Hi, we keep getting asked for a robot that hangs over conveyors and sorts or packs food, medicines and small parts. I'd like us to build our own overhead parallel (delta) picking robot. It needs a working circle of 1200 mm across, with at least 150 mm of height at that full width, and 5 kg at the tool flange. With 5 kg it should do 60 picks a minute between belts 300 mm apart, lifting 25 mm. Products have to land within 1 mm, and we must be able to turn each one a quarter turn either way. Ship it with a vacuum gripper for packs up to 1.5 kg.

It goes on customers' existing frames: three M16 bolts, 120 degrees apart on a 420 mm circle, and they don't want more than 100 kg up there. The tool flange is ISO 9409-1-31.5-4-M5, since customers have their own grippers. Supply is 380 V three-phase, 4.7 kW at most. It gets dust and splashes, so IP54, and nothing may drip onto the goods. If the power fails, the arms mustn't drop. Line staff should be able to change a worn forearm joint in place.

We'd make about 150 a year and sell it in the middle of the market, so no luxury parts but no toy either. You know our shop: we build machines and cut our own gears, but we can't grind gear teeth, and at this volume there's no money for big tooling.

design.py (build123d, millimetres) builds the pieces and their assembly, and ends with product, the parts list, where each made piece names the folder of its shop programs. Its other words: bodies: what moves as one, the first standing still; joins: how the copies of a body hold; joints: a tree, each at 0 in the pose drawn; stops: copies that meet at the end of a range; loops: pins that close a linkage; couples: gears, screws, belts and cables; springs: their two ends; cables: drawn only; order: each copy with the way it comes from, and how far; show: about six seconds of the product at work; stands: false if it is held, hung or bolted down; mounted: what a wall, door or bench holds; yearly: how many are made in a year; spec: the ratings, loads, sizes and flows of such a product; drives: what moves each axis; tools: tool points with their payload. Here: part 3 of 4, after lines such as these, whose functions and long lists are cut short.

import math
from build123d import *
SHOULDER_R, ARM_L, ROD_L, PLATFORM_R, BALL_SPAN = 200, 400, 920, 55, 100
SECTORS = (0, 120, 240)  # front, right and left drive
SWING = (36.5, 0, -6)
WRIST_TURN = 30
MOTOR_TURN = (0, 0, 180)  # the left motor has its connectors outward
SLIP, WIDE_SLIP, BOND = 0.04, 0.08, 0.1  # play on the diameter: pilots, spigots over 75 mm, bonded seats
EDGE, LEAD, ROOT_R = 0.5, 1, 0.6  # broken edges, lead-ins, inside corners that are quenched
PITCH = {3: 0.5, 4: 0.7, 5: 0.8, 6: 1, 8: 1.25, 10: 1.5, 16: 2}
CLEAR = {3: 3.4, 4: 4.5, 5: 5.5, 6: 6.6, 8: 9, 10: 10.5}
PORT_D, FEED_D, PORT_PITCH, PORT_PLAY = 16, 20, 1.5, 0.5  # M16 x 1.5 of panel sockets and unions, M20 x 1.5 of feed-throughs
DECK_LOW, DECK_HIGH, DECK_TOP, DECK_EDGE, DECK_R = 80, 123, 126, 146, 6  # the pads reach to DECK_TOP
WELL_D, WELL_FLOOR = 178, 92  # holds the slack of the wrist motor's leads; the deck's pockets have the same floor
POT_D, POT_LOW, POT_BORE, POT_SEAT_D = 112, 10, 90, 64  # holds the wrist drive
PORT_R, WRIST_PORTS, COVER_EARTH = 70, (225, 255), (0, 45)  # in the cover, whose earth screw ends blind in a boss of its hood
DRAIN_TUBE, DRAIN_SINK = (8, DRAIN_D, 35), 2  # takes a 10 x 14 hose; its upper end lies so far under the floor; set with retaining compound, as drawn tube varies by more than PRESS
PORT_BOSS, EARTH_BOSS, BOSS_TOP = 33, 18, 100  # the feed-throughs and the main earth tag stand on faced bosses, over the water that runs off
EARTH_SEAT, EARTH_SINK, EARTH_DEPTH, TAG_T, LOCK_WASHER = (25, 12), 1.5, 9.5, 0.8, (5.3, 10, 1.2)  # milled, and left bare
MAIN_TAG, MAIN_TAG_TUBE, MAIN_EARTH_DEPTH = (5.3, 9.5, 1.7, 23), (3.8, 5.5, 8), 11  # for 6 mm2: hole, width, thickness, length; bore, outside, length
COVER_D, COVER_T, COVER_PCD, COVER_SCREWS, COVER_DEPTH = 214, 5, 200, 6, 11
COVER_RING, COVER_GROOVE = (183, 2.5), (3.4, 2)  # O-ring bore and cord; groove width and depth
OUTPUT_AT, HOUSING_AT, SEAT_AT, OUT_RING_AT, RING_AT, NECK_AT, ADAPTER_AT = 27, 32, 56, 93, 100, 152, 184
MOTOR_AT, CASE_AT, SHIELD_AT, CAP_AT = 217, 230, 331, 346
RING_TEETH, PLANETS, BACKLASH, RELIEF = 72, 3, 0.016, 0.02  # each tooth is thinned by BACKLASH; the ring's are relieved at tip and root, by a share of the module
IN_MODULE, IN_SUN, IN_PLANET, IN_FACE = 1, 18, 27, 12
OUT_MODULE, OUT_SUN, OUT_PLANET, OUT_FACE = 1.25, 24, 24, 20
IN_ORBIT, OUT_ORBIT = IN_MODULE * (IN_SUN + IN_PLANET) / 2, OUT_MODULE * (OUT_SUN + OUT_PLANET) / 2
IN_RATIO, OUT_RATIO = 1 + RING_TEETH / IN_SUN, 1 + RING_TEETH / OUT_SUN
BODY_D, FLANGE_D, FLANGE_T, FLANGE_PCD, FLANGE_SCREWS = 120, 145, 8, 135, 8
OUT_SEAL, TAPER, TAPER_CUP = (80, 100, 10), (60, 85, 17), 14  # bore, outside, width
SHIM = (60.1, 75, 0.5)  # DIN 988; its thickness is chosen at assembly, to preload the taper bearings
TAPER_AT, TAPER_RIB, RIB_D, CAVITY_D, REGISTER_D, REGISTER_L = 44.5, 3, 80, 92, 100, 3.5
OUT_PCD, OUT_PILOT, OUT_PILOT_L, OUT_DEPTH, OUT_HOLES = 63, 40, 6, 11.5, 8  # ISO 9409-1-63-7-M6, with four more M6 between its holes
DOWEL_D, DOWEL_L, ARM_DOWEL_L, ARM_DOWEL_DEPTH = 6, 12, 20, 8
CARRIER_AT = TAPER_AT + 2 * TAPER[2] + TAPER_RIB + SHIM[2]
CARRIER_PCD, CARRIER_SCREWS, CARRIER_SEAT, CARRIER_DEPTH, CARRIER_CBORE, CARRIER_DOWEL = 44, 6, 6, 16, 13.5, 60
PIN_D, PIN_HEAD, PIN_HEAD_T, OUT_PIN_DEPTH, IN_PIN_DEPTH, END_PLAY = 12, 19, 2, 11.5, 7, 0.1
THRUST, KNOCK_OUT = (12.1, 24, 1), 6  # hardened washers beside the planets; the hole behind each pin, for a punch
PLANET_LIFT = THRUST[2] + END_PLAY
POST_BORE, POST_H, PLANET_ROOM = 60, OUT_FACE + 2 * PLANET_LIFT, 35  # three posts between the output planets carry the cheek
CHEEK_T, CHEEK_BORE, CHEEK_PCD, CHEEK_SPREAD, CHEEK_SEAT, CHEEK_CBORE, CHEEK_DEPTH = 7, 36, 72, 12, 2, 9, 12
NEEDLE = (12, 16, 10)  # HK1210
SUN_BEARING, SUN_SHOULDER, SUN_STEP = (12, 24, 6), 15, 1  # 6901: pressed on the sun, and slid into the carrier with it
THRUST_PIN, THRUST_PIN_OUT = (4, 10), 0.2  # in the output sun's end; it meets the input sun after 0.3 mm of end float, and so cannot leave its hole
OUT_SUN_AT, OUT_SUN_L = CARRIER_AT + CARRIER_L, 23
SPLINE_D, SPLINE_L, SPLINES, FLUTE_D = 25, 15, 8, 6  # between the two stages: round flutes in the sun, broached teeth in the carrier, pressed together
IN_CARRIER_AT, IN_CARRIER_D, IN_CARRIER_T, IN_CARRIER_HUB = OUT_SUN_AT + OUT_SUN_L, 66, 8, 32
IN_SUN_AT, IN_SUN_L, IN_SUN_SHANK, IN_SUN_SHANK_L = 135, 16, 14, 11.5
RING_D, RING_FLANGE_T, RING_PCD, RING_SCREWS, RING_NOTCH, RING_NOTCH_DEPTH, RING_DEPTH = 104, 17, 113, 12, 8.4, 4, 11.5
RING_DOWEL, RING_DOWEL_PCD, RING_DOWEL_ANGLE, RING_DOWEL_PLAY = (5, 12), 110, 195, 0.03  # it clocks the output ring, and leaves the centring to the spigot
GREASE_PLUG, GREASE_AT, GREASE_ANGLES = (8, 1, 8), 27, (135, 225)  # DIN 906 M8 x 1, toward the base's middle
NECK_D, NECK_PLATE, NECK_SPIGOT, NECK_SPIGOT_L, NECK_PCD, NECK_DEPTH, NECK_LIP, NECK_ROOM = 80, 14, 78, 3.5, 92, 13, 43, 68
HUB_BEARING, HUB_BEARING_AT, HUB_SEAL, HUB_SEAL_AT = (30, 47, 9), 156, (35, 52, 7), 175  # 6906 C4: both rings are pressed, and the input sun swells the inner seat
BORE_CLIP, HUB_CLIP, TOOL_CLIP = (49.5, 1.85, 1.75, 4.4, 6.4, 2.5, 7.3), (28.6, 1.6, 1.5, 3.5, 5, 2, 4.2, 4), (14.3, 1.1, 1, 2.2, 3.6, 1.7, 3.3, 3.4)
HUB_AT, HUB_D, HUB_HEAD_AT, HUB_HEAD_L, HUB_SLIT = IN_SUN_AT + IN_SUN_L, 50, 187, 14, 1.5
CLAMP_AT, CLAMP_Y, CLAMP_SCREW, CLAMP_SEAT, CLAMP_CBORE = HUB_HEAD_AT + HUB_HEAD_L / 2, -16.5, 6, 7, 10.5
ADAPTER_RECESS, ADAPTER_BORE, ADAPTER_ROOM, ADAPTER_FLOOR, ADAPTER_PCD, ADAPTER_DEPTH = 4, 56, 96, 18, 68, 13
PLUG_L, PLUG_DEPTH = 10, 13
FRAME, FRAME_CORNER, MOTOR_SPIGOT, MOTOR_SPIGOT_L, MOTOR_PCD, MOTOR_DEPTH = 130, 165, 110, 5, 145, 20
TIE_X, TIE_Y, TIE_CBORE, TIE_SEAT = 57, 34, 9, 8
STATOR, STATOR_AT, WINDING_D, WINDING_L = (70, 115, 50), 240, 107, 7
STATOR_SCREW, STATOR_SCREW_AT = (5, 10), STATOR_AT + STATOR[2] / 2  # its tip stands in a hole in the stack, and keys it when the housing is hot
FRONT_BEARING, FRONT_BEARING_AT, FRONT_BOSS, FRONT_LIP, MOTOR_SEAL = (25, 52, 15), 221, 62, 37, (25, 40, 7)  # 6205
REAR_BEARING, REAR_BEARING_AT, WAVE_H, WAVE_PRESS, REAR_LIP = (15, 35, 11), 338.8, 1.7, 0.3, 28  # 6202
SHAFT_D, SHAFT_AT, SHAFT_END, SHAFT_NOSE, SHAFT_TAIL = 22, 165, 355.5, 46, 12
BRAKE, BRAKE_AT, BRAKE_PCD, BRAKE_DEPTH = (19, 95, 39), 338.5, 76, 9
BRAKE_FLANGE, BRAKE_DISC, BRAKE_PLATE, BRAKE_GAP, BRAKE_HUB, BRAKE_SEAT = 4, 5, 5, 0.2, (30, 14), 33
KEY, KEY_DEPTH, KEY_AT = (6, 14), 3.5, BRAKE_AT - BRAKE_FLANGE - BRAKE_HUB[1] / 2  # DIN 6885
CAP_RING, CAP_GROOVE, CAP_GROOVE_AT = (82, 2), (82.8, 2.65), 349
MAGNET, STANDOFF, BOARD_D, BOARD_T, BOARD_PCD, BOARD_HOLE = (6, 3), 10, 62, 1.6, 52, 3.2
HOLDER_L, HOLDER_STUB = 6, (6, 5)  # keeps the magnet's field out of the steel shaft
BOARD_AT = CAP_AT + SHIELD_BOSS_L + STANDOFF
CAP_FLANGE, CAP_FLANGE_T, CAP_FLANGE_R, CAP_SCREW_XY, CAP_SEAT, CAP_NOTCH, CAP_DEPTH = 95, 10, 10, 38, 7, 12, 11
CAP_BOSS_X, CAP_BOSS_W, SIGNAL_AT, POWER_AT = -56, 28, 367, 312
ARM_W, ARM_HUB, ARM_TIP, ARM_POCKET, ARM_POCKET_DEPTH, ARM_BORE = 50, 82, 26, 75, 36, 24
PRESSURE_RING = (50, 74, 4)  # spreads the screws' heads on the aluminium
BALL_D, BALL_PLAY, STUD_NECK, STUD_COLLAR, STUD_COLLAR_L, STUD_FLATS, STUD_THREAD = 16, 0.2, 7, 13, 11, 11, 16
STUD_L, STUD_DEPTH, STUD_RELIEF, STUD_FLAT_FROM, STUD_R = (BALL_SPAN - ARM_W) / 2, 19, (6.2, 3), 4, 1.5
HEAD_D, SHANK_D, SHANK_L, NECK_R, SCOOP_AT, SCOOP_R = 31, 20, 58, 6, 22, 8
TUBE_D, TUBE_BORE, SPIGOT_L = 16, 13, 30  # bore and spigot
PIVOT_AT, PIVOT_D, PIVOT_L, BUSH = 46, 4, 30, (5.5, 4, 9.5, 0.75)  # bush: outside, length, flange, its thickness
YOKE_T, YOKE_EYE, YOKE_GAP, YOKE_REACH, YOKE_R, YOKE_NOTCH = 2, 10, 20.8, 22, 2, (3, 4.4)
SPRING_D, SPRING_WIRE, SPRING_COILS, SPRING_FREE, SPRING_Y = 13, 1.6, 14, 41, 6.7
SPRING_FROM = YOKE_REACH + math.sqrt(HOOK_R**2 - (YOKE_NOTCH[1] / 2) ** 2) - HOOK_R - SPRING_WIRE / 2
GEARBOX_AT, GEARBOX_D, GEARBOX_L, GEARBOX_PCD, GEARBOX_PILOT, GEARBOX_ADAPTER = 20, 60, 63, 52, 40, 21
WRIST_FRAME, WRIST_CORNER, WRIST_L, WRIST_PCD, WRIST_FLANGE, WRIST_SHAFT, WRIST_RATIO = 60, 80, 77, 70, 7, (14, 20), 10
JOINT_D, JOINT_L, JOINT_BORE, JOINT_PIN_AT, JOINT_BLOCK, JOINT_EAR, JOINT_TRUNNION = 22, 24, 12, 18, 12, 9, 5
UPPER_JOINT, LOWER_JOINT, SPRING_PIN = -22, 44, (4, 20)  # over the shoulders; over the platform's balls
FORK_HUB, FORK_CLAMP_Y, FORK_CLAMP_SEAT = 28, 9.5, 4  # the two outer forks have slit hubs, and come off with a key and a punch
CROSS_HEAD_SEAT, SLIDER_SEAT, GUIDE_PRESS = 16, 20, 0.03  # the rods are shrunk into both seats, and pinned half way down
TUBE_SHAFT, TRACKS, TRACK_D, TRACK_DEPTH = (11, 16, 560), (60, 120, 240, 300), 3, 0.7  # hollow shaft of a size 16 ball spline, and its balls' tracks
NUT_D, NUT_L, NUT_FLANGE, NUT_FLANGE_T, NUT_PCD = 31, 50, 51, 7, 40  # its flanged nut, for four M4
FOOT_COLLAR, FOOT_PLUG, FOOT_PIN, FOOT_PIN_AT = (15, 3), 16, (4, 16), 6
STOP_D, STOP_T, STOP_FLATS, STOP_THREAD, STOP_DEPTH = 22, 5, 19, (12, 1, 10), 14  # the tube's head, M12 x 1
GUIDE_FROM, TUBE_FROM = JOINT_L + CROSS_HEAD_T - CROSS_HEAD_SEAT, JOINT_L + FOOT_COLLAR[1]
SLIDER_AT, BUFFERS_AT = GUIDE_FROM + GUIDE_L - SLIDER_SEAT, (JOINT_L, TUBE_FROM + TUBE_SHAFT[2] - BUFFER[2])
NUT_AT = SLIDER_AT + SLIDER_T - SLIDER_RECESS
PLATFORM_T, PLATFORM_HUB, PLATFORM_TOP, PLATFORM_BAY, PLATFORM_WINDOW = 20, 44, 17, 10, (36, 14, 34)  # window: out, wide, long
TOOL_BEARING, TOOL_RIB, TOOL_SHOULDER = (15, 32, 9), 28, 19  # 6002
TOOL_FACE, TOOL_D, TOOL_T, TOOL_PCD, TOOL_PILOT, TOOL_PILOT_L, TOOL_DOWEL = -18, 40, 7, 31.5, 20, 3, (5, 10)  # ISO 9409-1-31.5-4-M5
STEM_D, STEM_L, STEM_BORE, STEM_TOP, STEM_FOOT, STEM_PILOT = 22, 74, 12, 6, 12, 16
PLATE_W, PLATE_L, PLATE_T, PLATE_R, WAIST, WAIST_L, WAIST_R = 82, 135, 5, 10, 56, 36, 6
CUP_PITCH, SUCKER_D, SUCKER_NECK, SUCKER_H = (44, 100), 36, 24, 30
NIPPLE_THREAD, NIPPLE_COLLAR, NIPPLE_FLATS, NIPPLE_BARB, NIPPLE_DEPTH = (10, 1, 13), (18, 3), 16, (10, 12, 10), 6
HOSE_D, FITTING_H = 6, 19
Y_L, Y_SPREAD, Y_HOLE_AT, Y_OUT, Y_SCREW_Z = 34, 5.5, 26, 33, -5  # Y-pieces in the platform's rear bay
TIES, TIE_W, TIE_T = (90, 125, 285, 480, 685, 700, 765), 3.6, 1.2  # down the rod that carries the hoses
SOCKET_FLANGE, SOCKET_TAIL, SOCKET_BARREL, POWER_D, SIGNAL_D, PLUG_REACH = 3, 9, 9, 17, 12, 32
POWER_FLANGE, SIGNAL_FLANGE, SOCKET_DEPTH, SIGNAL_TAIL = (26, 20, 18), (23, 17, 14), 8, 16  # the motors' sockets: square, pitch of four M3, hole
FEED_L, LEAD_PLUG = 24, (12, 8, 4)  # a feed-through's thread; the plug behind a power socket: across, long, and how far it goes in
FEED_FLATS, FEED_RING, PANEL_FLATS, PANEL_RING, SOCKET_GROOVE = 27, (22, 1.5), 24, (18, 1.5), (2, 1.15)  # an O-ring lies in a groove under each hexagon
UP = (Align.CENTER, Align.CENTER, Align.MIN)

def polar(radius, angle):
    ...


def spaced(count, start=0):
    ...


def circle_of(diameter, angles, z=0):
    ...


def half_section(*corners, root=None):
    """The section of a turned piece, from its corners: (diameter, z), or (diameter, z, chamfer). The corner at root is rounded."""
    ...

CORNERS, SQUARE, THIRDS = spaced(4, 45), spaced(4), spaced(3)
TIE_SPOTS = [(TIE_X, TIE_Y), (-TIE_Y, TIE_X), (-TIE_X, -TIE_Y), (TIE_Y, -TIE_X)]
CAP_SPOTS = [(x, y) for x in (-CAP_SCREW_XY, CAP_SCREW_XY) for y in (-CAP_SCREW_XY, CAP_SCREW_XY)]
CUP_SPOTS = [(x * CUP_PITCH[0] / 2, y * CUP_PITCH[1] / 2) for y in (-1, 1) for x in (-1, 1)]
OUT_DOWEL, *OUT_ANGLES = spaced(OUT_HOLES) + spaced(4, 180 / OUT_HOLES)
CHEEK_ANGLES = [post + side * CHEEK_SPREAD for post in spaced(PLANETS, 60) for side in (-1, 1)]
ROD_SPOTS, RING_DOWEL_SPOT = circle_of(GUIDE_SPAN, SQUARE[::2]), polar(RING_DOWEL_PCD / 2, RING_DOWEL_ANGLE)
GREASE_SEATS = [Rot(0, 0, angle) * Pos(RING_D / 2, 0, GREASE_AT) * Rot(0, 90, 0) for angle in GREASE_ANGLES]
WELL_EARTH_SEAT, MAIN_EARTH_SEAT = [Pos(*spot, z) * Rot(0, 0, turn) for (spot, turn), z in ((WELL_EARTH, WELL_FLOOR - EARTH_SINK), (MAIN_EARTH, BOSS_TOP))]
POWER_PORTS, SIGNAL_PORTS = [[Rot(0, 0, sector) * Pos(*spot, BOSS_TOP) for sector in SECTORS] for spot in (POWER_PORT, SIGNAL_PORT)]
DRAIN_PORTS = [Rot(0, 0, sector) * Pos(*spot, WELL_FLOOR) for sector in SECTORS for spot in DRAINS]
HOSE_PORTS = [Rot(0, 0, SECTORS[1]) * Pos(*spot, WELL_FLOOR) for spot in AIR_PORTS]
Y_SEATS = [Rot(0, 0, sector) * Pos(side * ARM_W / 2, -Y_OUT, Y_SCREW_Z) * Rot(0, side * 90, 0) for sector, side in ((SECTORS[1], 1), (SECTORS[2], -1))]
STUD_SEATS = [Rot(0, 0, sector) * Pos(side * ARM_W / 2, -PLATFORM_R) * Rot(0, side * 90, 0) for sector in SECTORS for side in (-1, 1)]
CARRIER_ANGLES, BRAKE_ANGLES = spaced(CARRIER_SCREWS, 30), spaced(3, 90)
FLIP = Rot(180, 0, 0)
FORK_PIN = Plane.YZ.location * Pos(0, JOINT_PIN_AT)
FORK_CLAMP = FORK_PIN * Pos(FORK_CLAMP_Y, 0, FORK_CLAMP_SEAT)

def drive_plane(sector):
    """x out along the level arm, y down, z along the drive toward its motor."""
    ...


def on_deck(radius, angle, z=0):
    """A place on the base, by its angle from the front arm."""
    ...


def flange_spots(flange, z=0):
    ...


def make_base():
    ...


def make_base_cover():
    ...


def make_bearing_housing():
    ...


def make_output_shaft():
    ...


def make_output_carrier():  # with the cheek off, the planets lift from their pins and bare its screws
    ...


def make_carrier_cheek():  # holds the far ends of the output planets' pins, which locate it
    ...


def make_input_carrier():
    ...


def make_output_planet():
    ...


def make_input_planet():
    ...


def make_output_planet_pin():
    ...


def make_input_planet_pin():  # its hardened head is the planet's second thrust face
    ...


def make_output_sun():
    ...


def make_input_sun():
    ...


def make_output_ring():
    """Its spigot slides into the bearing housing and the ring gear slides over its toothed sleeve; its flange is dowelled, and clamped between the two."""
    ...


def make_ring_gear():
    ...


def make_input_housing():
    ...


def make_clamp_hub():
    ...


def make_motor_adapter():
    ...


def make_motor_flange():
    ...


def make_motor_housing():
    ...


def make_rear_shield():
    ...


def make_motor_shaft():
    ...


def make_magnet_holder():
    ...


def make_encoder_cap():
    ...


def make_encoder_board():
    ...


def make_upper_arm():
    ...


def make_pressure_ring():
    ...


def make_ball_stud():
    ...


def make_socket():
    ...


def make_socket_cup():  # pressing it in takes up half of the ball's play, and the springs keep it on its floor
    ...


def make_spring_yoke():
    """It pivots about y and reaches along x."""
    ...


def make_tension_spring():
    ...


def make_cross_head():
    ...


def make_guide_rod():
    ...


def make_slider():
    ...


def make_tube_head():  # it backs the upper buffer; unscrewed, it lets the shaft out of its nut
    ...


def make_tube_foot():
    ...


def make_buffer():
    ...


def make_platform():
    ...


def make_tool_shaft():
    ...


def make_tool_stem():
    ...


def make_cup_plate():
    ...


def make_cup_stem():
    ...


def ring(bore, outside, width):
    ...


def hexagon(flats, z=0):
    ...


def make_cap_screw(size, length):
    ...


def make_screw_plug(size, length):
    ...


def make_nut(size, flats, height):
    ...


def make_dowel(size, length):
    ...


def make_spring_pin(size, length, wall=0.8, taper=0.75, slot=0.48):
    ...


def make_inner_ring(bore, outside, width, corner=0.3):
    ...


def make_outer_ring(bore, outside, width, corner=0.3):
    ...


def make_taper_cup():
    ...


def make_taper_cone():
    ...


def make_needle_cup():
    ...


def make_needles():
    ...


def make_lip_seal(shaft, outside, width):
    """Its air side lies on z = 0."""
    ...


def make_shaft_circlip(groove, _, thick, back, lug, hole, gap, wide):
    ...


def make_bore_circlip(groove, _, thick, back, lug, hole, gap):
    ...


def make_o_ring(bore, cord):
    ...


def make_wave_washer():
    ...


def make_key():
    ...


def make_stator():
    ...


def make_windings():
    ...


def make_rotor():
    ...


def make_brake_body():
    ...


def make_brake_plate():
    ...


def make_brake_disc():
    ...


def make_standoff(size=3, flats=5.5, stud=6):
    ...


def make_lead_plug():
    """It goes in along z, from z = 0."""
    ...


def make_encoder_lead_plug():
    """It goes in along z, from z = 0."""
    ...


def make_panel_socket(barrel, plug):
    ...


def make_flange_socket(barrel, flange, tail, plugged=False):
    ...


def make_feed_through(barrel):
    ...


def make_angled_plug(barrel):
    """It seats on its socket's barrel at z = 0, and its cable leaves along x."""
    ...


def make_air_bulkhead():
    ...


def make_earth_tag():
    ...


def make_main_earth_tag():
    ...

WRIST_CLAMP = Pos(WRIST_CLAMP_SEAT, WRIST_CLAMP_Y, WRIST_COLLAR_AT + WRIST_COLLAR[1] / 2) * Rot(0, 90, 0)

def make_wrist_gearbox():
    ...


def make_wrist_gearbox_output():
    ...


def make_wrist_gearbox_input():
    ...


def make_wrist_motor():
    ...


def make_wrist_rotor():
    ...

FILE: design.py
def make_joint_fork(outside=JOINT_D):
    """Its hub points along z, and its ears lie on x."""
    hub = JOINT_L - JOINT_BORE
    with BuildPart() as fork:
        with BuildSketch(Plane.YZ):
            Circle(JOINT_EAR / 2)
            Rectangle(JOINT_EAR, hub, align=(Align.CENTER, Align.MIN))
            Circle(JOINT_TRUNNION / 2, mode=Mode.SUBTRACT)
        extrude(amount=JOINT_D, both=True)
        Box(JOINT_BLOCK + 0.4, JOINT_D, 2 * JOINT_L, mode=Mode.SUBTRACT)
        Cylinder(JOINT_D / 2, 2 * JOINT_L, mode=Mode.INTERSECT)
        revolve(half_section((JOINT_BORE, hub), (outside, hub), (outside, JOINT_L, EDGE), (JOINT_BORE, JOINT_L)), Axis.Z)
        with Locations(FORK_PIN):
            Hole(SPRING_PIN[0] / 2)
    return fork.part


def make_clamp_fork():
    with BuildPart() as fork:
        add(make_joint_fork(FORK_HUB))
        Box(HUB_SLIT, FORK_HUB, JOINT_L, align=(Align.CENTER, Align.MIN, Align.MIN), mode=Mode.SUBTRACT)
        with Locations(FORK_CLAMP):
            Hole(2)
            Hole(CLEAR[4] / 2, FORK_CLAMP_SEAT)
            Cylinder(3.7, FORK_HUB, align=UP, mode=Mode.SUBTRACT)
    return fork.part


def make_joint_cross():
    with BuildPart() as cross:
        Box(JOINT_BLOCK, JOINT_BLOCK, JOINT_EAR)
        chamfer(cross.edges().filter_by(Axis.Z), 2)
        for turn in ((0, 90, 0), (90, 0, 0)):
            Cylinder(JOINT_TRUNNION / 2 - SLIP, JOINT_D - 1, rotation=turn)
    return cross.part


def tracked_outline(play=0):
    with BuildSketch() as outline:
        Circle((TUBE_SHAFT[1] + play) / 2)
        with Locations(*circle_of(TUBE_SHAFT[1] + TRACK_D - 2 * TRACK_DEPTH, TRACKS)):
            Circle((TRACK_D - play) / 2, mode=Mode.SUBTRACT)
    return outline.sketch


def make_spline_shaft():
    bore, _, length = TUBE_SHAFT
    with BuildPart() as shaft:
        extrude(tracked_outline(), amount=length)
        Hole(bore / 2)
        with Locations((0, 0, length)):
            Hole(STOP_THREAD[0] / 2, STOP_DEPTH)
        with Locations(Plane.YZ.location * Pos(0, FOOT_PIN_AT)):
            Hole(FOOT_PIN[0] / 2)
    return shaft.part


def make_spline_nut():
    with BuildPart() as nut:
        revolve(half_section((0, 0), (NUT_FLANGE, 0, EDGE), (NUT_FLANGE, NUT_FLANGE_T, EDGE), (NUT_D, NUT_FLANGE_T), (NUT_D, NUT_L, LEAD), (0, NUT_L)), Axis.Z)
        extrude(tracked_outline(SLIP), amount=NUT_L, mode=Mode.SUBTRACT)
        with Locations(*circle_of(NUT_PCD, CORNERS)):
            Hole(CLEAR[4] / 2)
    return nut.part


def make_yoke_bush():
    outside, length, flange, thick = BUSH
    with BuildPart() as bush:
        with Locations((0, 0, thick - length)):
            Cylinder(outside / 2, length, align=UP)
        chamfer(bush.edges().filter_by(GeomType.CIRCLE).sort_by(Axis.Z)[0], EDGE, EDGE * math.tan(math.radians(30)), reference=bush.faces().filter_by(GeomType.CYLINDER)[0])
        Cylinder(flange / 2, thick, align=UP)
        Hole(PIVOT_D / 2)
        rims = bush.edges().filter_by(GeomType.CIRCLE).group_by(Axis.Z)[-1].sort_by(SortBy.RADIUS)
        chamfer(rims[0], 0.3 * thick)
        fillet(rims[-1], 0.2 * thick)
    return bush.part


def make_suction_cup(stretch=1.025):
    neck, barb, reach, thick = NIPPLE_BARB[0] / stretch, NIPPLE_BARB[1] / stretch, NIPPLE_BARB[2], NIPPLE_COLLAR[1]
    with BuildPart() as cup:
        with BuildSketch(Plane.XZ):
            with BuildLine():
                Polyline((SUCKER_NECK / 2 - 1, -16), (SUCKER_NECK / 2 - 1, -12), (SUCKER_NECK / 2, -10), (SUCKER_NECK / 2, 0), (neck / 2, 0),
                         (neck / 2, thick + LEAD - reach), (barb / 2, thick + LEAD - reach), (barb / 2, -18))
                Polyline((barb / 2, -18), (SUCKER_D / 2 - 2, -SUCKER_H), (SUCKER_D / 2, -SUCKER_H), (SUCKER_D / 2, 2 - SUCKER_H))
                RadiusArc((SUCKER_D / 2, 2 - SUCKER_H), (SUCKER_NECK / 2 - 1, -16), 20)
            make_face()
        revolve(axis=Axis.Z)
    return cup.part


def make_push_in_fitting():
    with BuildPart() as fitting:
        revolve(half_section((0, -4), (5, -4, EDGE), (5, 0), (11.8, 0), (11.8, FITTING_H - 2.5, EDGE), (8, FITTING_H - 2.5), (8, FITTING_H - 1.4), (10, FITTING_H - 1.4),
                             (10, FITTING_H), (0, FITTING_H)), Axis.Z)
        extrude(hexagon(12), amount=4)
        Hole(2.5 / 2)
        with Locations((0, 0, FITTING_H)):
            Hole(HOSE_D / 2 + 0.1, FITTING_H - 2)
    return fitting.part


def make_y_piece():
    with BuildPart() as piece:
        Cylinder(Y_SPREAD, Y_L / 2, align=UP)
        with BuildSketch(Plane.XY.offset(Y_L / 2)):
            SlotCenterToCenter(2 * Y_SPREAD, 2 * Y_SPREAD)
        extrude(amount=Y_L / 2)
        Hole(HOSE_D / 2 + 0.1, Y_L / 2 + 3)
        with Locations(Plane.XZ.location * Pos(0, Y_HOLE_AT)):
            Hole(CLEAR[3] / 2)
        with Locations((-Y_SPREAD, 0, Y_L), (Y_SPREAD, 0, Y_L)):
            Hole(HOSE_D / 2 + 0.1, Y_L / 2 - 1)
    return piece.part


HOSE_Y = math.sqrt(((TUBE_D + HOSE_D) / 2) ** 2 - (HOSE_D / 2) ** 2) + 0.2  # both hoses lie on the rod


def make_cable_tie():
    with BuildPart() as tie:
        with BuildSketch():
            for grow, mode in ((TIE_T, Mode.ADD), (0, Mode.SUBTRACT)):
                rod, hose = TUBE_D / 2 + grow, HOSE_D / 2 + 0.2 + grow
                Circle(rod, mode=mode)
                Polygon((-rod, 0), (rod, 0), (HOSE_D / 2 + hose, HOSE_Y), (-HOSE_D / 2 - hose, HOSE_Y), align=None, mode=mode)
                with Locations((0, HOSE_Y)):
                    SlotCenterToCenter(HOSE_D, 2 * hose, mode=mode)
        extrude(amount=TIE_W / 2, both=True)
        with Locations((0, HOSE_Y + HOSE_D / 2 + TIE_T, 0)):
            Box(6.4, 4, 6.2, align=(Align.CENTER, Align.MIN, Align.CENTER))
    return tie.part


def make_bundle_tie():
    with BuildPart() as tie:
        with BuildSketch():
            SlotCenterToCenter(HOSE_D, HOSE_D + 2 * TIE_T)
            SlotCenterToCenter(HOSE_D, HOSE_D, mode=Mode.SUBTRACT)
        extrude(amount=TIE_W / 2, both=True)
        with Locations((0, HOSE_D / 2 + TIE_T / 2, 0)):
            Box(6.4, 4, 6.2, align=(Align.CENTER, Align.MIN, Align.CENTER))
    return tie.part


# ---- Where everything stands
def point(place, *local):
    return (place * Pos(*local)).position if local else place.position


def way(place, *local):
    return point(place, *local) - place.position


def frame_at(origin, x, z):
    return Plane(origin, x_dir=x, z_dir=z).location


def platform_centre():
    """Where the three rod pairs meet under the shoulders: the lower crossing of three spheres."""
    first, second, third = [point(drive_plane(sector), Vector(*polar(ARM_L, swing)) - Vector(PLATFORM_R, 0)) for sector, swing in zip(SECTORS, SWING)]
    a, b = second - first, third - first
    normal = a.cross(b)
    middle = (b * a.dot(a) - a * b.dot(b)).cross(normal) / (2 * normal.dot(normal))
    return first + middle - normal.normalized() * math.sqrt(ROD_L**2 - middle.dot(middle))


REACHED, GRIPPER_L = platform_centre(), STEM_L + PLATE_T + NIPPLE_COLLAR[1] + SUCKER_H - TOOL_FACE
BASE = Pos(0, 0, GRIPPER_L - REACHED.Z)  # the cups stand at z = 0
DRIVES = [BASE * drive_plane(sector) for sector in SECTORS]
MOTORS = [drive * Rot(0, 0, turn) for drive, turn in zip(DRIVES, MOTOR_TURN)]
ARMS = [drive * Rot(0, 0, swing) for drive, swing in zip(DRIVES, SWING)]
CARRIERS = [drive * Rot(0, 0, swing * OUT_RATIO) for drive, swing in zip(DRIVES, SWING)]
INPUTS = [drive * Rot(0, 0, swing * OUT_RATIO * IN_RATIO) for drive, swing in zip(DRIVES, SWING)]
ALONG = [way(drive, 0, 0, 1) for drive in DRIVES]
OUTWARD = [way(drive, 1, 0, 0) for drive in DRIVES]


def swings_for(x, y, z):
    """The arm angles that bring the platform to a place under the shoulders."""
    swings = []
    for drive in DRIVES:
        ball = point(drive.inverse() * BASE, x, y, z) + Vector(PLATFORM_R, 0, 0)
        far = math.hypot(ball.X, ball.Y)
        swings.append(math.degrees(math.atan2(ball.Y, ball.X) - math.acos((ARM_L**2 + ball.dot(ball) - ROD_L**2) / (2 * ARM_L * far))))
    return swings


def planets(carriers, turns, orbit, teeth, z):
    return [carrier * Rot(0, 0, angle) * Pos(orbit, 0, z) * Rot(0, 0, -(turn + angle) * RING_TEETH / teeth) for carrier, turn in zip(carriers, turns) for angle in THIRDS]


OUT_PLANETS = planets(ARMS, SWING, OUT_ORBIT, OUT_PLANET, OUT_SUN_AT + PLANET_LIFT)
IN_PLANETS = planets(CARRIERS, [swing * OUT_RATIO for swing in SWING], IN_ORBIT, IN_PLANET, IN_CARRIER_AT + SPLINE_L + PLANET_LIFT)
OUT_NEEDLE_SPOTS, IN_NEEDLE_SPOT = ((0, 0, 0), (0, 0, NEEDLE[2])), (0, 0, (IN_FACE - NEEDLE[2]) / 2)
TAPER_SPOTS = Pos(0, 0, TAPER_AT + TAPER[2]) * FLIP, Pos(0, 0, CARRIER_AT - SHIM[2] - TAPER[2])
PLATFORM = BASE * Pos(REACHED)
TOOL = PLATFORM * Rot(0, 0, WRIST_TURN)
PLATE = TOOL * Pos(0, 0, TOOL_FACE - STEM_L - PLATE_T)
RODS, ENDS, YOKES, STUDS, PLATFORM_STUDS = [], [], [], [], []  # two rods to an arm; the elbow's end of each, then the platform's
for arm, along, out in zip(ARMS, ALONG, OUTWARD):
    for side in (-1, 1):
        balls = point(arm, ARM_L, 0, side * BALL_SPAN / 2), PLATFORM.position + out * PLATFORM_R + along * side * BALL_SPAN / 2
        down = (balls[1] - balls[0]).normalized()
        normal = down.cross(along * -side).normalized()
        RODS.append(frame_at(balls[0], normal.cross(down), down))
        for end in (RODS[-1], RODS[-1] * Pos(0, 0, ROD_L) * FLIP):
            ENDS.append(end)
            YOKES.append(frame_at(point(end, 0, 0, PIVOT_AT), along * -side, (along * -side).cross(way(end, 0, 1, 0))))
        STUDS.append(frame_at(balls[0] - along * side * STUD_L, way(arm, 1, 0, 0), along * side))
        PLATFORM_STUDS.append(frame_at(balls[1] - along * side * STUD_L, out, along * side))
YOKE_PAIRS = [(i, i + 2) for i in range(len(YOKES)) if i % 4 < 2]
SPRINGS = [YOKES[first] * frame_at((SPRING_FROM, y, 0), (0, 0, 1), (1, 0, 0)) for first, _ in YOKE_PAIRS for y in (-SPRING_Y, SPRING_Y)]

UPRIGHT, WRIST_PIN = Vector(0, 0, 1), Vector(*polar(1, WRIST_TURN))
JOINT_CENTRES = point(BASE, 0, 0, UPPER_JOINT), point(PLATFORM, 0, 0, LOWER_JOINT)
SHAFT_NOW, SHAFT_WAY = (JOINT_CENTRES[1] - JOINT_CENTRES[0]).length, (JOINT_CENTRES[1] - JOINT_CENTRES[0]).normalized()
SHAFT_PIN = SHAFT_WAY.cross(WRIST_PIN).normalized()
FORKS = [frame_at(JOINT_CENTRES[0], WRIST_PIN, UPRIGHT), frame_at(JOINT_CENTRES[0], SHAFT_PIN, SHAFT_WAY),
         frame_at(JOINT_CENTRES[1], SHAFT_PIN, -SHAFT_WAY), frame_at(JOINT_CENTRES[1], WRIST_PIN, -UPRIGHT)]
CROSSES = [frame_at(centre, WRIST_PIN, WRIST_PIN.cross(SHAFT_PIN)) for centre in JOINT_CENTRES]
UPPER_HALF, LOWER_HALF = FORKS[1:3]
ROD_PINS = [*[UPPER_HALF * Pos(x, y, GUIDE_FROM + CROSS_HEAD_SEAT / 2) * Rot(90, 0, 0) for x, y, _ in ROD_SPOTS],
            *[UPPER_HALF * Pos(x, y, SLIDER_AT + SLIDER_SEAT / 2) * Rot(0, math.copysign(90, x), 0) for x, y, _ in ROD_SPOTS]]
GEARBOX = BASE * Pos(0, 0, GEARBOX_AT)
WRIST_MOTOR = GEARBOX * Pos(0, 0, GEARBOX_L)

POWER_SOCKETS = [motor * frame_at((-FRAME / 2, 0, POWER_AT), (0, 0, -1), (-1, 0, 0)) for motor in MOTORS]
SIGNAL_SOCKETS = [motor * frame_at((CAP_BOSS_X, 0, SIGNAL_AT), (0, 0, -1), (-1, 0, 0)) for motor in MOTORS]
PLUG_SPOT, FEED_SPOT = Pos(0, 0, SOCKET_FLANGE + SOCKET_BARREL), Pos(0, 0, -FEED_L - SOCKET_BARREL) * FLIP
POWER_PLUGS = [socket * PLUG_SPOT for socket in POWER_SOCKETS]
SIGNAL_PLUGS = [socket * PLUG_SPOT * Rot(0, 0, -45 if turn else 45) for socket, turn in zip(SIGNAL_SOCKETS, MOTOR_TURN)]  # their necks lock every 45 degrees
POWER_FEEDS = [BASE * port * Rot(0, 0, -90 if turn else 0) for port, turn in zip(POWER_PORTS, MOTOR_TURN)]
SIGNAL_FEEDS, AIR_FEEDS = [BASE * port for port in SIGNAL_PORTS], [BASE * port for port in HOSE_PORTS]
COVER_TOP = DECK_TOP + COVER_T
WRIST_SOCKETS = [BASE * Pos(on_deck(PORT_R, angle, COVER_TOP)) * Rot(0, 0, angle) for angle in WRIST_PORTS]
LEAD_PLUGS = [socket * Pos(0, 0, -SOCKET_FLANGE) for socket in POWER_SOCKETS] + [socket * Pos(0, 0, -SOCKET_TAIL) for socket in WRIST_SOCKETS]
EARTHS = [BASE * WELL_EARTH_SEAT, BASE * Pos(*COVER_EARTH, DECK_TOP) * FLIP]  # the strap's ends: in the well, under the cover

HOSE_ROD, HOSE_BODY = RODS[3], "rod 4"  # the far rod of the right arm; the hoses lie toward its y
LOOP = [(-88, 30, 96), (-14, 94, 90), (82, 160, 110), (197, 177, 135), (312, 171, 155), (368, 160, 150)]  # in the right drive's axes
LOOP_WAYS = [Vector(after) - Vector(before) for before, after in zip([(-138, -60, 114), *LOOP], [*LOOP[1:], (400, 120, 125)])]
LOOP_PLACES = [DRIVES[1] * frame_at(spot, heading.cross(UPRIGHT).cross(heading), heading) for spot, heading in zip(LOOP, LOOP_WAYS)]
LOOP_BODIES, TIED = ["base"] * 3 + [HOSE_BODY] * 3, (2, 4)  # what each point of the loop moves with, and where it is tied
Y_PIECES = [frame_at(point(PLATFORM * seat, 0, 0, Y_SPREAD) + UPRIGHT * Y_HOLE_AT, way(seat, 0, 1, 0), -UPRIGHT) for seat in Y_SEATS]


def copies(shape, frames, *spots):
    spots = [spot if isinstance(spot, Location) else Pos(spot) for spot in spots] or [Location()]
    return [frame * spot * shape for frame in frames for spot in spots]


def at(z, flipped=False):
    return Pos(0, 0, z) * FLIP if flipped else Pos(0, 0, z)


def flipped(spots):
    return [Pos(spot) * FLIP for spot in spots]


if __name__ == "__main__":
    needle_cup, needles, stud, dowel, lock_nut = make_needle_cup(), make_needles(), make_ball_stud(), make_dowel(DOWEL_D, DOWEL_L), make_nut(PORT_D, 19, 2.8)
    power_plug, signal_plug, thrust_washer = make_angled_plug(POWER_D), make_angled_plug(SIGNAL_D), ring(*THRUST)
    lead_plug, encoder_lead_plug, spring_pin = make_lead_plug(), make_encoder_lead_plug(), at(SPRING_PIN[1] / 2) * make_spring_pin(*SPRING_PIN)
    main_earth = BASE * MAIN_EARTH_SEAT
    across, key_way = Rot(90, 0, 0), frame_at((0, BRAKE[0] / 2 - KEY_DEPTH, KEY_AT), (0, 0, 1), (0, 1, 0))
    assembly = Compound(children=[
        BASE * make_base(),  # Base-1
        BASE * at(DECK_TOP) * make_base_cover(),  # Base cover-1
        BASE * at(DECK_TOP + COVER_RING[1] / 2 - EDGE / 2) * make_o_ring(*COVER_RING),  # Cover O-ring-1
        *copies(make_cap_screw(4, 12), [BASE], *circle_of(COVER_PCD, spaced(COVER_SCREWS), COVER_TOP)),  # Cover screw
        *copies(make_feed_through(POWER_D), POWER_FEEDS),  # Base power socket
        *copies(make_feed_through(SIGNAL_D), SIGNAL_FEEDS),  # Base encoder socket
        *copies(make_o_ring(*FEED_RING), POWER_FEEDS + SIGNAL_FEEDS, at(SOCKET_GROOVE[1] / 2)),  # Base socket O-ring
        *copies(make_nut(FEED_D, 24, 3), POWER_FEEDS + SIGNAL_FEEDS, at(DECK_LOW - BOSS_TOP, True)),  # Socket nut
        *copies(power_plug, POWER_FEEDS, FEED_SPOT),  # Base power plug
        *copies(signal_plug, SIGNAL_FEEDS, FEED_SPOT),  # Base encoder plug
        *copies(make_air_bulkhead(), AIR_FEEDS),  # Air bulkhead
        *copies(ring(*DRAIN_TUBE), [BASE * port for port in DRAIN_PORTS], at(-DRAIN_SINK - DRAIN_TUBE[2])),  # Drain tube
        WRIST_SOCKETS[0] * make_panel_socket(POWER_D, lead_plug),  # Wrist power socket-1
        WRIST_SOCKETS[1] * make_panel_socket(SIGNAL_D, encoder_lead_plug),  # Wrist encoder socket-1
        *copies(make_o_ring(*PANEL_RING), WRIST_SOCKETS, at(SOCKET_GROOVE[1] / 2)),  # Wrist socket O-ring
        *copies(lock_nut, [feed * at(DECK_LOW - WELL_FLOOR, True) for feed in AIR_FEEDS] + [socket * at(-COVER_T, True) for socket in WRIST_SOCKETS]),  # Lock nut
        *copies(lead_plug, LEAD_PLUGS[:-1]),  # Lead plug
        LEAD_PLUGS[-1] * encoder_lead_plug,  # Encoder lead plug-1
        *copies(make_earth_tag(), EARTHS),  # Earth tag
        main_earth * make_main_earth_tag(),  # Main earth tag-1
        *copies(ring(*LOCK_WASHER), [*[earth * at(TAG_T) for earth in EARTHS], main_earth * at(MAIN_TAG[2])]),  # Earth washer
        *copies(make_cap_screw(5, 10), EARTHS, at(TAG_T + LOCK_WASHER[2])),  # Earth screw
        main_earth * at(MAIN_TAG[2] + LOCK_WASHER[2]) * make_cap_screw(5, 12),  # Main earth screw-1
        *copies(make_bearing_housing(), DRIVES, at(HOUSING_AT)),  # Bearing housing
        *copies(make_cap_screw(5, 25), DRIVES, *circle_of(FLANGE_PCD, spaced(FLANGE_SCREWS), SEAT_AT + FLANGE_T)),  # Flange screw
        *copies(make_lip_seal(*OUT_SEAL), DRIVES, at(HOUSING_AT + LEAD)),  # Output seal
        *copies(make_taper_cup(), DRIVES, *TAPER_SPOTS),  # Taper bearing cup
        *copies(make_taper_cone(), ARMS, *TAPER_SPOTS),  # Taper bearing cone
        *copies(make_output_shaft(), ARMS, at(OUTPUT_AT)),  # Output shaft
        *copies(ring(*SHIM), ARMS, at(CARRIER_AT - SHIM[2])),  # Preload shim
        *copies(make_output_carrier(), ARMS, at(CARRIER_AT)),  # Output carrier
        *copies(dowel, ARMS, (*polar(CARRIER_PCD / 2, CARRIER_DOWEL), CARRIER_AT - DOWEL_L / 2)),  # Carrier dowel
        *copies(make_cap_screw(8, 20), ARMS, *circle_of(CARRIER_PCD, CARRIER_ANGLES, CARRIER_AT + CARRIER_SEAT)),  # Carrier screw
        *copies(make_output_planet_pin(), OUT_PLANETS, at(-PLANET_LIFT)),  # Output planet pin
        *copies(thrust_washer, OUT_PLANETS, at(-PLANET_LIFT), at(OUT_FACE + END_PLAY)),  # Output thrust washer
        *copies(make_carrier_cheek(), ARMS, at(OUT_SUN_AT + POST_H)),  # Carrier cheek
        *copies(make_cap_screw(5, 12), ARMS, *circle_of(CHEEK_PCD, CHEEK_ANGLES, OUT_SUN_AT + POST_H + CHEEK_SEAT)),  # Cheek screw
        *copies(make_output_planet(), OUT_PLANETS),  # Output planet
        *copies(needle_cup, OUT_PLANETS, *OUT_NEEDLE_SPOTS),  # Output needle cup
        *copies(needles, OUT_PLANETS, *OUT_NEEDLE_SPOTS),  # Output needles
        *copies(make_outer_ring(*SUN_BEARING), ARMS, at(OUT_SUN_AT - SUN_STEP - SUN_BEARING[2])),  # Sun bearing outer ring
        *copies(make_inner_ring(*SUN_BEARING), CARRIERS, at(OUT_SUN_AT - SUN_STEP - SUN_BEARING[2])),  # Sun bearing inner ring
        *copies(make_output_sun(), CARRIERS, at(OUT_SUN_AT) * Rot(0, 0, 180 / OUT_SUN)),  # Output sun
        *copies(make_dowel(*THRUST_PIN), CARRIERS, at(IN_CARRIER_AT + SPLINE_L + THRUST_PIN_OUT - THRUST_PIN[1])),  # Thrust pin
        *copies(make_input_carrier(), CARRIERS, at(IN_CARRIER_AT)),  # Input carrier
        *copies(make_input_planet_pin(), IN_PLANETS, at(-PLANET_LIFT)),  # Input planet pin
        *copies(thrust_washer, IN_PLANETS, at(-PLANET_LIFT)),  # Input thrust washer
        *copies(make_input_planet(), IN_PLANETS),  # Input planet
        *copies(needle_cup, IN_PLANETS, IN_NEEDLE_SPOT),  # Input needle cup
        *copies(needles, IN_PLANETS, IN_NEEDLE_SPOT),  # Input needles
        *copies(make_input_sun(), INPUTS, at(IN_SUN_AT)),  # Input sun
        *copies(make_ring_gear(), DRIVES, at(RING_AT)),  # Ring gear
        *copies(make_output_ring(), DRIVES, at(RING_AT)),  # Output ring

        *copies(make_dowel(*RING_DOWEL), DRIVES, (*RING_DOWEL_SPOT, OUT_RING_AT - RING_DOWEL[1] / 2)),  # Ring dowel
        *copies(make_screw_plug(*GREASE_PLUG[::2]), DRIVES, *[at(RING_AT) * seat * at(-EDGE) for seat in GREASE_SEATS]),  # Grease plug
        *copies(make_cap_screw(4, 30), DRIVES, *circle_of(RING_PCD, spaced(RING_SCREWS), RING_AT + RING_FLANGE_T - RING_NOTCH_DEPTH)),  # Ring screw
        *copies(make_input_housing(), DRIVES, at(NECK_AT)),  # Input housing
        *copies(make_cap_screw(6, 25), DRIVES, *circle_of(NECK_PCD, SQUARE, NECK_AT + NECK_PLATE)),  # Input housing screw
        *copies(make_outer_ring(*HUB_BEARING), DRIVES, at(HUB_BEARING_AT)),  # Hub bearing outer ring
        *copies(make_inner_ring(*HUB_BEARING), DRIVES, at(HUB_BEARING_AT)),  # Hub bearing inner ring
        *copies(make_bore_circlip(*BORE_CLIP), DRIVES, at(HUB_BEARING_AT + HUB_BEARING[2])),  # Bore circlip
        *copies(make_shaft_circlip(*HUB_CLIP), DRIVES, at(HUB_BEARING_AT - HUB_CLIP[2])),  # Hub circlip
        *copies(make_lip_seal(*HUB_SEAL), DRIVES, at(HUB_SEAL_AT + HUB_SEAL[2], True)),  # Hub seal
        *copies(make_clamp_hub(), DRIVES, at(HUB_AT)),  # Clamp hub
        *copies(make_cap_screw(CLAMP_SCREW, 20), DRIVES, Pos(CLAMP_SEAT, CLAMP_Y, CLAMP_AT) * Rot(0, 90, 0)),  # Clamp screw
        *copies(make_motor_adapter(), DRIVES, at(ADAPTER_AT)),  # Motor adapter
        *copies(make_cap_screw(5, 25), DRIVES, *circle_of(ADAPTER_PCD, SQUARE, ADAPTER_AT + ADAPTER_FLOOR)),  # Adapter screw
        *copies(make_screw_plug(10, PLUG_L), DRIVES, Pos(FRAME / 2, CLAMP_Y, CLAMP_AT) * Rot(0, 90, 0)),  # Access plug
        *copies(make_motor_flange(), MOTORS, at(MOTOR_AT)),  # Motor flange
        *copies(make_cap_screw(8, 30), MOTORS, *circle_of(MOTOR_PCD, CORNERS, CASE_AT)),  # Motor screw
        *copies(make_motor_housing(), MOTORS, at(CASE_AT)),  # Motor housing
        *copies(make_rear_shield(), MOTORS, at(SHIELD_AT)),  # Rear shield
        *copies(make_cap_screw(5, 120), MOTORS, *[(x, y, SHIELD_AT + TIE_SEAT) for x, y in TIE_SPOTS]),  # Tie screw
        *copies(make_stator(), MOTORS, at(STATOR_AT)),  # Stator
        *copies(make_windings(), MOTORS, at(STATOR_AT)),  # Stator windings
        *copies(make_screw_plug(*STATOR_SCREW), MOTORS, Pos(-FRAME / 2, 0, STATOR_SCREW_AT) * Rot(0, -90, 0)),  # Stator screw
        *copies(make_rotor(), MOTORS, at(STATOR_AT)),  # Rotor
        *copies(make_motor_shaft(), MOTORS, at(SHAFT_AT)),  # Motor shaft
        *copies(make_lip_seal(*MOTOR_SEAL), MOTORS, at(MOTOR_AT - MOTOR_SPIGOT_L)),  # Motor seal
        *copies(make_outer_ring(*FRONT_BEARING), MOTORS, at(FRONT_BEARING_AT)),  # Front bearing outer ring
        *copies(make_inner_ring(*FRONT_BEARING), MOTORS, at(FRONT_BEARING_AT)),  # Front bearing inner ring
        *copies(make_outer_ring(*REAR_BEARING), MOTORS, at(REAR_BEARING_AT)),  # Rear bearing outer ring
        *copies(make_inner_ring(*REAR_BEARING), MOTORS, at(REAR_BEARING_AT)),  # Rear bearing inner ring
        *copies(make_wave_washer(), MOTORS, at(REAR_BEARING_AT + REAR_BEARING[2] - WAVE_PRESS / 2)),  # Wave washer
        *copies(make_brake_body(), MOTORS, at(BRAKE_AT, True)),  # Brake body
        *copies(make_brake_plate(), MOTORS, at(BRAKE_AT - BRAKE_FLANGE - BRAKE_DISC, True)),  # Brake plate
        *copies(make_brake_disc(), MOTORS, at(BRAKE_AT - BRAKE_FLANGE, True)),  # Brake disc
        *copies(make_cap_screw(4, 40), MOTORS, *flipped(circle_of(BRAKE_PCD, BRAKE_ANGLES, BRAKE_AT - BRAKE_SEAT))),  # Brake screw
        *copies(make_key(), MOTORS, key_way),  # Brake key
        *copies(make_magnet_holder(), MOTORS, at(SHAFT_END)),  # Magnet holder
        *copies(make_dowel(*MAGNET), MOTORS, at(SHAFT_END + HOLDER_L - MAGNET[1])),  # Encoder magnet
        *copies(make_standoff(), MOTORS, *circle_of(BOARD_PCD, THIRDS, BOARD_AT - STANDOFF)),  # Standoff
        *copies(make_encoder_board(), MOTORS, at(BOARD_AT + BOARD_T, True)),  # Encoder board
        *copies(make_cap_screw(3, 6), MOTORS, *circle_of(BOARD_PCD, THIRDS, BOARD_AT + BOARD_T)),  # Board screw
        *copies(make_o_ring(*CAP_RING), MOTORS, at(CAP_GROOVE_AT + CAP_GROOVE[1] / 2)),  # Cap O-ring
        *copies(make_encoder_cap(), MOTORS, at(CAP_AT)),  # Encoder cap
        *copies(make_cap_screw(4, 16), MOTORS, *[(x, y, CAP_AT + CAP_SEAT) for x, y in CAP_SPOTS]),  # Cap screw
        *copies(make_flange_socket(POWER_D, POWER_FLANGE, SOCKET_FLANGE, plugged=True), POWER_SOCKETS),  # Motor power socket
        *copies(make_flange_socket(SIGNAL_D, SIGNAL_FLANGE, SIGNAL_TAIL), SIGNAL_SOCKETS),  # Motor encoder socket
        *copies(make_cap_screw(3, 10), POWER_SOCKETS, *flange_spots(POWER_FLANGE, SOCKET_FLANGE)),  # Power socket screw
        *copies(make_cap_screw(3, 10), SIGNAL_SOCKETS, *flange_spots(SIGNAL_FLANGE, SOCKET_FLANGE)),  # Encoder socket screw
        *copies(power_plug, POWER_PLUGS),  # Power plug
        *copies(signal_plug, SIGNAL_PLUGS),  # Encoder plug
        *copies(make_upper_arm(), ARMS),  # Upper arm
        *copies(make_dowel(DOWEL_D, ARM_DOWEL_L), ARMS, (*polar(OUT_PCD / 2, OUT_DOWEL), OUTPUT_AT + ARM_DOWEL_DEPTH - ARM_DOWEL_L)),  # Arm dowel
        *copies(make_pressure_ring(), ARMS, at(ARM_POCKET_DEPTH - ARM_W / 2 - PRESSURE_RING[2])),  # Pressure ring
        *copies(make_cap_screw(6, 30), ARMS, *flipped(circle_of(OUT_PCD, OUT_ANGLES, ARM_POCKET_DEPTH - ARM_W / 2 - PRESSURE_RING[2]))),  # Arm screw
        *copies(stud, STUDS + PLATFORM_STUDS),  # Ball stud
        *copies(ring(TUBE_BORE, TUBE_D, ROD_L - 2 * SHANK_L), RODS, at(SHANK_L)),  # Carbon rod
        *copies(make_socket(), ENDS),  # Socket
        *copies(make_socket_cup(), ENDS, Rot(0, 90, 0)),  # Socket cup
        *copies(make_dowel(PIVOT_D, PIVOT_L), ENDS, Pos(0, PIVOT_L / 2, PIVOT_AT) * across),  # Yoke pin
        *copies(make_spring_yoke(), YOKES),  # Spring yoke
        *copies(make_yoke_bush(), YOKES, *[Pos(0, side * YOKE_GAP / 2) * Rot(side * 90, 0, 0) for side in (-1, 1)]),  # Yoke bush
        *copies(make_tension_spring(), SPRINGS),  # Tension spring
        GEARBOX * make_wrist_gearbox(),  # Wrist gearbox housing-1
        GEARBOX * Rot(0, 0, WRIST_TURN) * make_wrist_gearbox_output(),  # Wrist gearbox output-1
        GEARBOX * make_wrist_gearbox_input(),  # Wrist gearbox input-1
        GEARBOX * WRIST_CLAMP * make_cap_screw(4, 12),  # Wrist clamp screw-1
        *copies(make_cap_screw(5, 20), [BASE], *flipped(circle_of(GEARBOX_PCD, CORNERS, POT_LOW))),  # Gearbox screw
        WRIST_MOTOR * make_wrist_motor(),  # Wrist motor stator-1
        WRIST_MOTOR * make_wrist_rotor(),  # Wrist motor rotor-1
        *copies(make_cap_screw(4, 16), [WRIST_MOTOR], *circle_of(WRIST_PCD, CORNERS, WRIST_FLANGE)),  # Wrist motor screw
        *copies(make_clamp_fork(), FORKS[::3]),  # Clamp fork
        *copies(make_cap_screw(4, 12), FORKS[::3], FORK_CLAMP),  # Fork screw
        *copies(make_joint_fork(), [UPPER_HALF, LOWER_HALF]),  # Joint fork
        *copies(make_joint_cross(), CROSSES),  # Joint cross
        *copies(spring_pin, FORKS, FORK_PIN),  # Spring pin
        UPPER_HALF * at(JOINT_L) * make_cross_head(),  # Cross head-1
        *copies(make_guide_rod(), [UPPER_HALF * at(GUIDE_FROM)], *ROD_SPOTS),  # Guide rod
        *copies(spring_pin, ROD_PINS),  # Rod pin
        UPPER_HALF * at(SLIDER_AT) * make_slider(),  # Slider-1
        UPPER_HALF * at(NUT_AT) * make_spline_nut(),  # Spline nut-1
        *copies(make_cap_screw(4, 16), [UPPER_HALF], *circle_of(NUT_PCD, CORNERS, NUT_AT + NUT_FLANGE_T)),  # Spline nut screw
        LOWER_HALF * at(TUBE_FROM) * make_spline_shaft(),  # Spline shaft-1
        LOWER_HALF * at(JOINT_L) * make_tube_foot(),  # Tube foot-1
        LOWER_HALF * Plane.YZ.location * Pos(0, TUBE_FROM + FOOT_PIN_AT, FOOT_PIN[1] / 2) * make_spring_pin(*FOOT_PIN),  # Foot pin-1
        LOWER_HALF * at(TUBE_FROM + TUBE_SHAFT[2]) * make_tube_head(),  # Tube head-1
        *copies(make_buffer(), [LOWER_HALF], *[at(z) for z in BUFFERS_AT]),  # Buffer
        PLATFORM * make_platform(),  # Platform-1
        *copies(make_outer_ring(*TOOL_BEARING), [PLATFORM], at(-PLATFORM_T / 2), at(PLATFORM_TOP - TOOL_BEARING[2])),  # Tool bearing outer ring
        *copies(make_inner_ring(*TOOL_BEARING), [TOOL], at(-PLATFORM_T / 2), at(PLATFORM_TOP - TOOL_BEARING[2])),  # Tool bearing inner ring
        TOOL * at(TOOL_FACE) * make_tool_shaft(),  # Tool shaft-1
        TOOL * at(PLATFORM_TOP) * make_shaft_circlip(*TOOL_CLIP),  # Tool circlip-1
        TOOL * Pos(*polar(TOOL_PCD / 2, CORNERS[0]), TOOL_FACE - TOOL_DOWEL[1] / 2) * make_dowel(*TOOL_DOWEL),  # Tool dowel-1
        TOOL * at(TOOL_FACE - STEM_L) * make_tool_stem(),  # Tool stem-1
        *copies(make_cap_screw(5, 12), [TOOL], *flipped(circle_of(TOOL_PCD, SQUARE, TOOL_FACE - STEM_TOP))),  # Stem screw
        PLATE * make_cup_plate(),  # Cup plate-1
        *copies(make_cap_screw(5, 16), [PLATE], *flipped(circle_of(TOOL_PCD, CORNERS))),  # Plate screw
        *copies(make_cup_stem(), [PLATE], *CUP_SPOTS),  # Cup stem
        *copies(make_nut(10, 16, 5), [PLATE * at(PLATE_T)], *CUP_SPOTS),  # Cup nut
        *copies(make_push_in_fitting(), [PLATE * at(NIPPLE_THREAD[2])], *CUP_SPOTS),  # Push-in fitting
        *copies(make_suction_cup(), [PLATE * at(-NIPPLE_COLLAR[1])], *CUP_SPOTS),  # Suction cup
        *copies(make_y_piece(), Y_PIECES),  # Y-piece
        *copies(make_cap_screw(3, 20), [PLATFORM * seat for seat in Y_SEATS], at(2 * Y_SPREAD)),  # Y-piece screw
        *copies(make_cable_tie(), [HOSE_ROD], *[at(z) for z in TIES]),  # Cable tie
        *copies(make_bundle_tie(), [LOOP_PLACES[i] for i in TIED]),  # Bundle tie
    ])


# ---- The product
def made(folder, material, finish, **more):
    return {"folder": folder, "material": material, "finish": finish, **more}


def bought(name, material, finish, grams, **more):
    return {"bought": name, "material": material, "finish": finish, "grams": grams, **more}


def screw(size, length, finish="blackened steel"):
    return {"bought": f"ISO4762 M{size}x{length}", "finish": finish}


def thread(size, start, end, male=False, pitch=None, spot=(0, 0)):
    return {"male": male, "d": size, "pitch": pitch or PITCH[size], "from": [*spot, start], "to": [*spot, end]}


def thread_between(size, start, end, pitch=None):
    return {"male": False, "d": size, "pitch": pitch or PITCH[size], "from": list(start), "to": list(end)}


def socket_unit(name, grams, *threads):
    return bought(name, "brass", "nickel", grams, threads=list(threads))


def mouth_thread(barrel, end, back):
    return thread(barrel, end + back, end, True, 1)


ALU, STEEL, GEAR_STEEL, BEARING_STEEL = "aluminium 6061-T6", "alloy steel 42CrMo4", "case-hardening steel 16MnCr5", "bearing steel 100Cr6"
BLACK, GUNMETAL, GREY = "#17181a paint", "#5d5b57 paint", "#8b8d8c paint"
MOTOR_KIT = "frameless servo motor 115 x 50, 380 V, 1.5 kW, 2000 rpm, 7.2 N m, 21.5 N m peak, with PTC thermal protector"
BRAKE_UNIT = "spring-applied servo brake 8 N m, 24 V, 18 W, bore 19, 95 x 39, with flange"
TAPER_UNIT, NEEDLE_UNIT = "taper roller bearing 32912, 60 x 85 x 17", "drawn cup needle bearing HK1210, 12 x 16 x 10"
HUB_BEARING_UNIT, JOINT_UNIT = "deep-groove ball bearing 6906 C4, 30 x 47 x 9", "universal joint DIN 808, 22 x 48, bore 12, 45 degrees, one hub slit to clamp"
FRONT_BEARING_UNIT = "deep-groove ball bearing 6205-2RZ C3, 25 x 52 x 15, sealed, greased for life"
REAR_BEARING_UNIT = "deep-groove ball bearing 6202-2RZ C3, 15 x 35 x 11, sealed, greased for life"
TOOL_BEARING_UNIT = "deep-groove ball bearing 6002-2RS C3, 15 x 32 x 9, sealed, H1 grease"
GEARBOX_UNIT, WRIST_UNIT = "planetary gearbox 60 mm, 10:1, 5 arcmin", "servo motor 60 mm, 220 V, 200 W, 3000 rpm, 0.64 N m, with absolute encoder"
SPLINE_UNIT = "ball spline 16, flanged nut 31 x 50 with seals, light preload, 31 N m; hollow shaft 16 x 11, 560 long, with machined ends"
POWER_POLES, SIGNAL_POLES = "M17, 3 power poles, 5 signal poles and earth, keyed, 630 V, 14 A", "M12 A, 8 poles, keyed, 30 V, 2 A"

# Screws are class 12.9, the bright ones zinc flake coated, the stainless ones A2-70. All screws, studs, nuts and plugs are set with thread locker,
# but for the earth screws and the sockets' nuts. Earth screws have serrated washers, and the seats of earth tags and sockets are masked and stay bare;
# contact grease seals the main earth's joint.
# The joints of the reducers' and motors' housings, and the wrist gearbox's seat, are closed with anaerobic flange sealant.
PIECES = {
    "Base": made("base", "aluminium A356", BLACK),
    "Base cover": made("base_cover", "aluminium A356", BLACK),
    "Bearing housing": made("bearing_housing", STEEL, GUNMETAL),
    "Output shaft": made("output_shaft", STEEL, "blackened steel"),
    "Output carrier": made("output_carrier", STEEL, "steel"),
    "Input carrier": made("input_carrier", STEEL, "steel"),
    "Output planet": made("output_planet", GEAR_STEEL, "steel"),
    "Input planet": made("input_planet", GEAR_STEEL, "steel"),
    "Output planet pin": made("output_planet_pin", GEAR_STEEL, "steel"),
    "Input planet pin": made("input_planet_pin", GEAR_STEEL, "steel"),
    "Output sun": made("output_sun", GEAR_STEEL, "steel"),
    "Input sun": made("input_sun", GEAR_STEEL, "steel"),
    "Ring gear": made("ring_gear", STEEL, GUNMETAL),
    "Input housing": made("input_housing", ALU, BLACK),
    "Clamp hub": made("clamp_hub", STEEL, "blackened steel"),
    "Motor adapter": made("motor_adapter", ALU, BLACK),
    "Motor flange": made("motor_flange", ALU, BLACK),
    "Motor housing": made("motor_housing", "aluminium 6063-T6", BLACK),
    "Rear shield": made("rear_shield", ALU, BLACK),
    "Motor shaft": made("motor_shaft", STEEL, "steel"),
    "Encoder cap": made("encoder_cap", "aluminium A356", "#7d1c24 paint"),
    "Encoder board": made("encoder_board", "FR4", "green"),
    "Upper arm": made("upper_arm", ALU, BLACK, threads=[thread(8, side * ARM_W / 2, side * (ARM_W / 2 - STUD_DEPTH), spot=(ARM_L, 0)) for side in (-1, 1)]),
    "Ball stud": made("ball_stud", "stainless steel 420", "stainless steel", threads=[thread(8, -STUD_RELIEF[1], -STUD_THREAD, True)]),
    "Socket": made("socket", ALU, GREY),
    "Socket cup": made("socket_cup", "acetal (POM)", "white plastic"),
    "Spring yoke": made("spring_yoke", "stainless steel 304", "stainless steel"),
    "Tension spring": made("tension_spring", "spring steel", "blackened steel"),
    "Cross head": made("cross_head", STEEL, "nickel"),
    "Slider": made("slider", ALU, "aluminium"),
    "Platform": made("platform", ALU, BLACK, threads=[thread_between(8, point(seat), point(seat, 0, 0, -STUD_DEPTH)) for seat in STUD_SEATS]),
    "Tool shaft": made("tool_shaft", "stainless steel 303", "stainless steel"),
    "Tool stem": made("tool_stem", ALU, "aluminium"),
    "Cup plate": made("cup_plate", "aluminium 5052-H32", "aluminium"),
    "Cup stem": made("cup_stem", "brass C360", "nickel"),
    "Magnet holder": made("magnet_holder", "brass C360", "brass"),
    "Output ring": made("output_ring", STEEL, GUNMETAL),
    "Carrier cheek": made("carrier_cheek", STEEL, "steel"),
    "Pressure ring": made("pressure_ring", "structural steel S355", "blackened steel"),
    "Tube head": made("tube_head", ALU, "aluminium", threads=[thread(STOP_THREAD[0], -2 * STOP_THREAD[1], -STOP_THREAD[2], True, STOP_THREAD[1])]),
    "Tube foot": made("tube_foot", STEEL, "nickel"),
    "Buffer": made("buffer", "rubber NBR", "black rubber"),
    "Guide rod": made("guide_rod", "hardened shaft steel", "blackened steel"),
    "Cover O-ring": bought("O-ring 183 x 2.5, NBR", "rubber NBR", "black rubber", 4),
    "Cap O-ring": {"bought": "ORING 82x2"}, "Base socket O-ring": {"bought": "ORING 22x1.5"}, "Wrist socket O-ring": {"bought": "ORING 18x1.5"},
    **{f"Base {use} socket": socket_unit(f"circular panel feed-through {poles}, shell earthed", grams, thread(FEED_D, 0, -FEED_L, True, PORT_PITCH),
                                        mouth_thread(barrel, -FEED_L - SOCKET_BARREL, 8))
       for use, poles, barrel, grams in (("power", POWER_POLES, POWER_D, 75), ("encoder", SIGNAL_POLES, SIGNAL_D, 62))},
    **{f"Wrist {use} socket": socket_unit(f"circular panel socket {poles}, shell earthed", grams, thread(PORT_D, 0, -SOCKET_TAIL, True, PORT_PITCH))
       for use, poles, grams in (("power", POWER_POLES, 34), ("encoder", SIGNAL_POLES, 26))},
    **{f"Motor {use} socket": socket_unit(f"circular flange socket {poles}, shell earthed, with seal", grams, mouth_thread(barrel, SOCKET_FLANGE + SOCKET_BARREL, -8))
       for use, poles, barrel, grams in (("power", POWER_POLES, POWER_D, 30), ("encoder", SIGNAL_POLES, SIGNAL_D, 21))},
    **{name: bought(f"angled cable plug {POWER_POLES}", "brass", "black plastic", 55, threads=[thread(POWER_D, 0, -8, pitch=1)]) for name in ("Power plug", "Base power plug")},
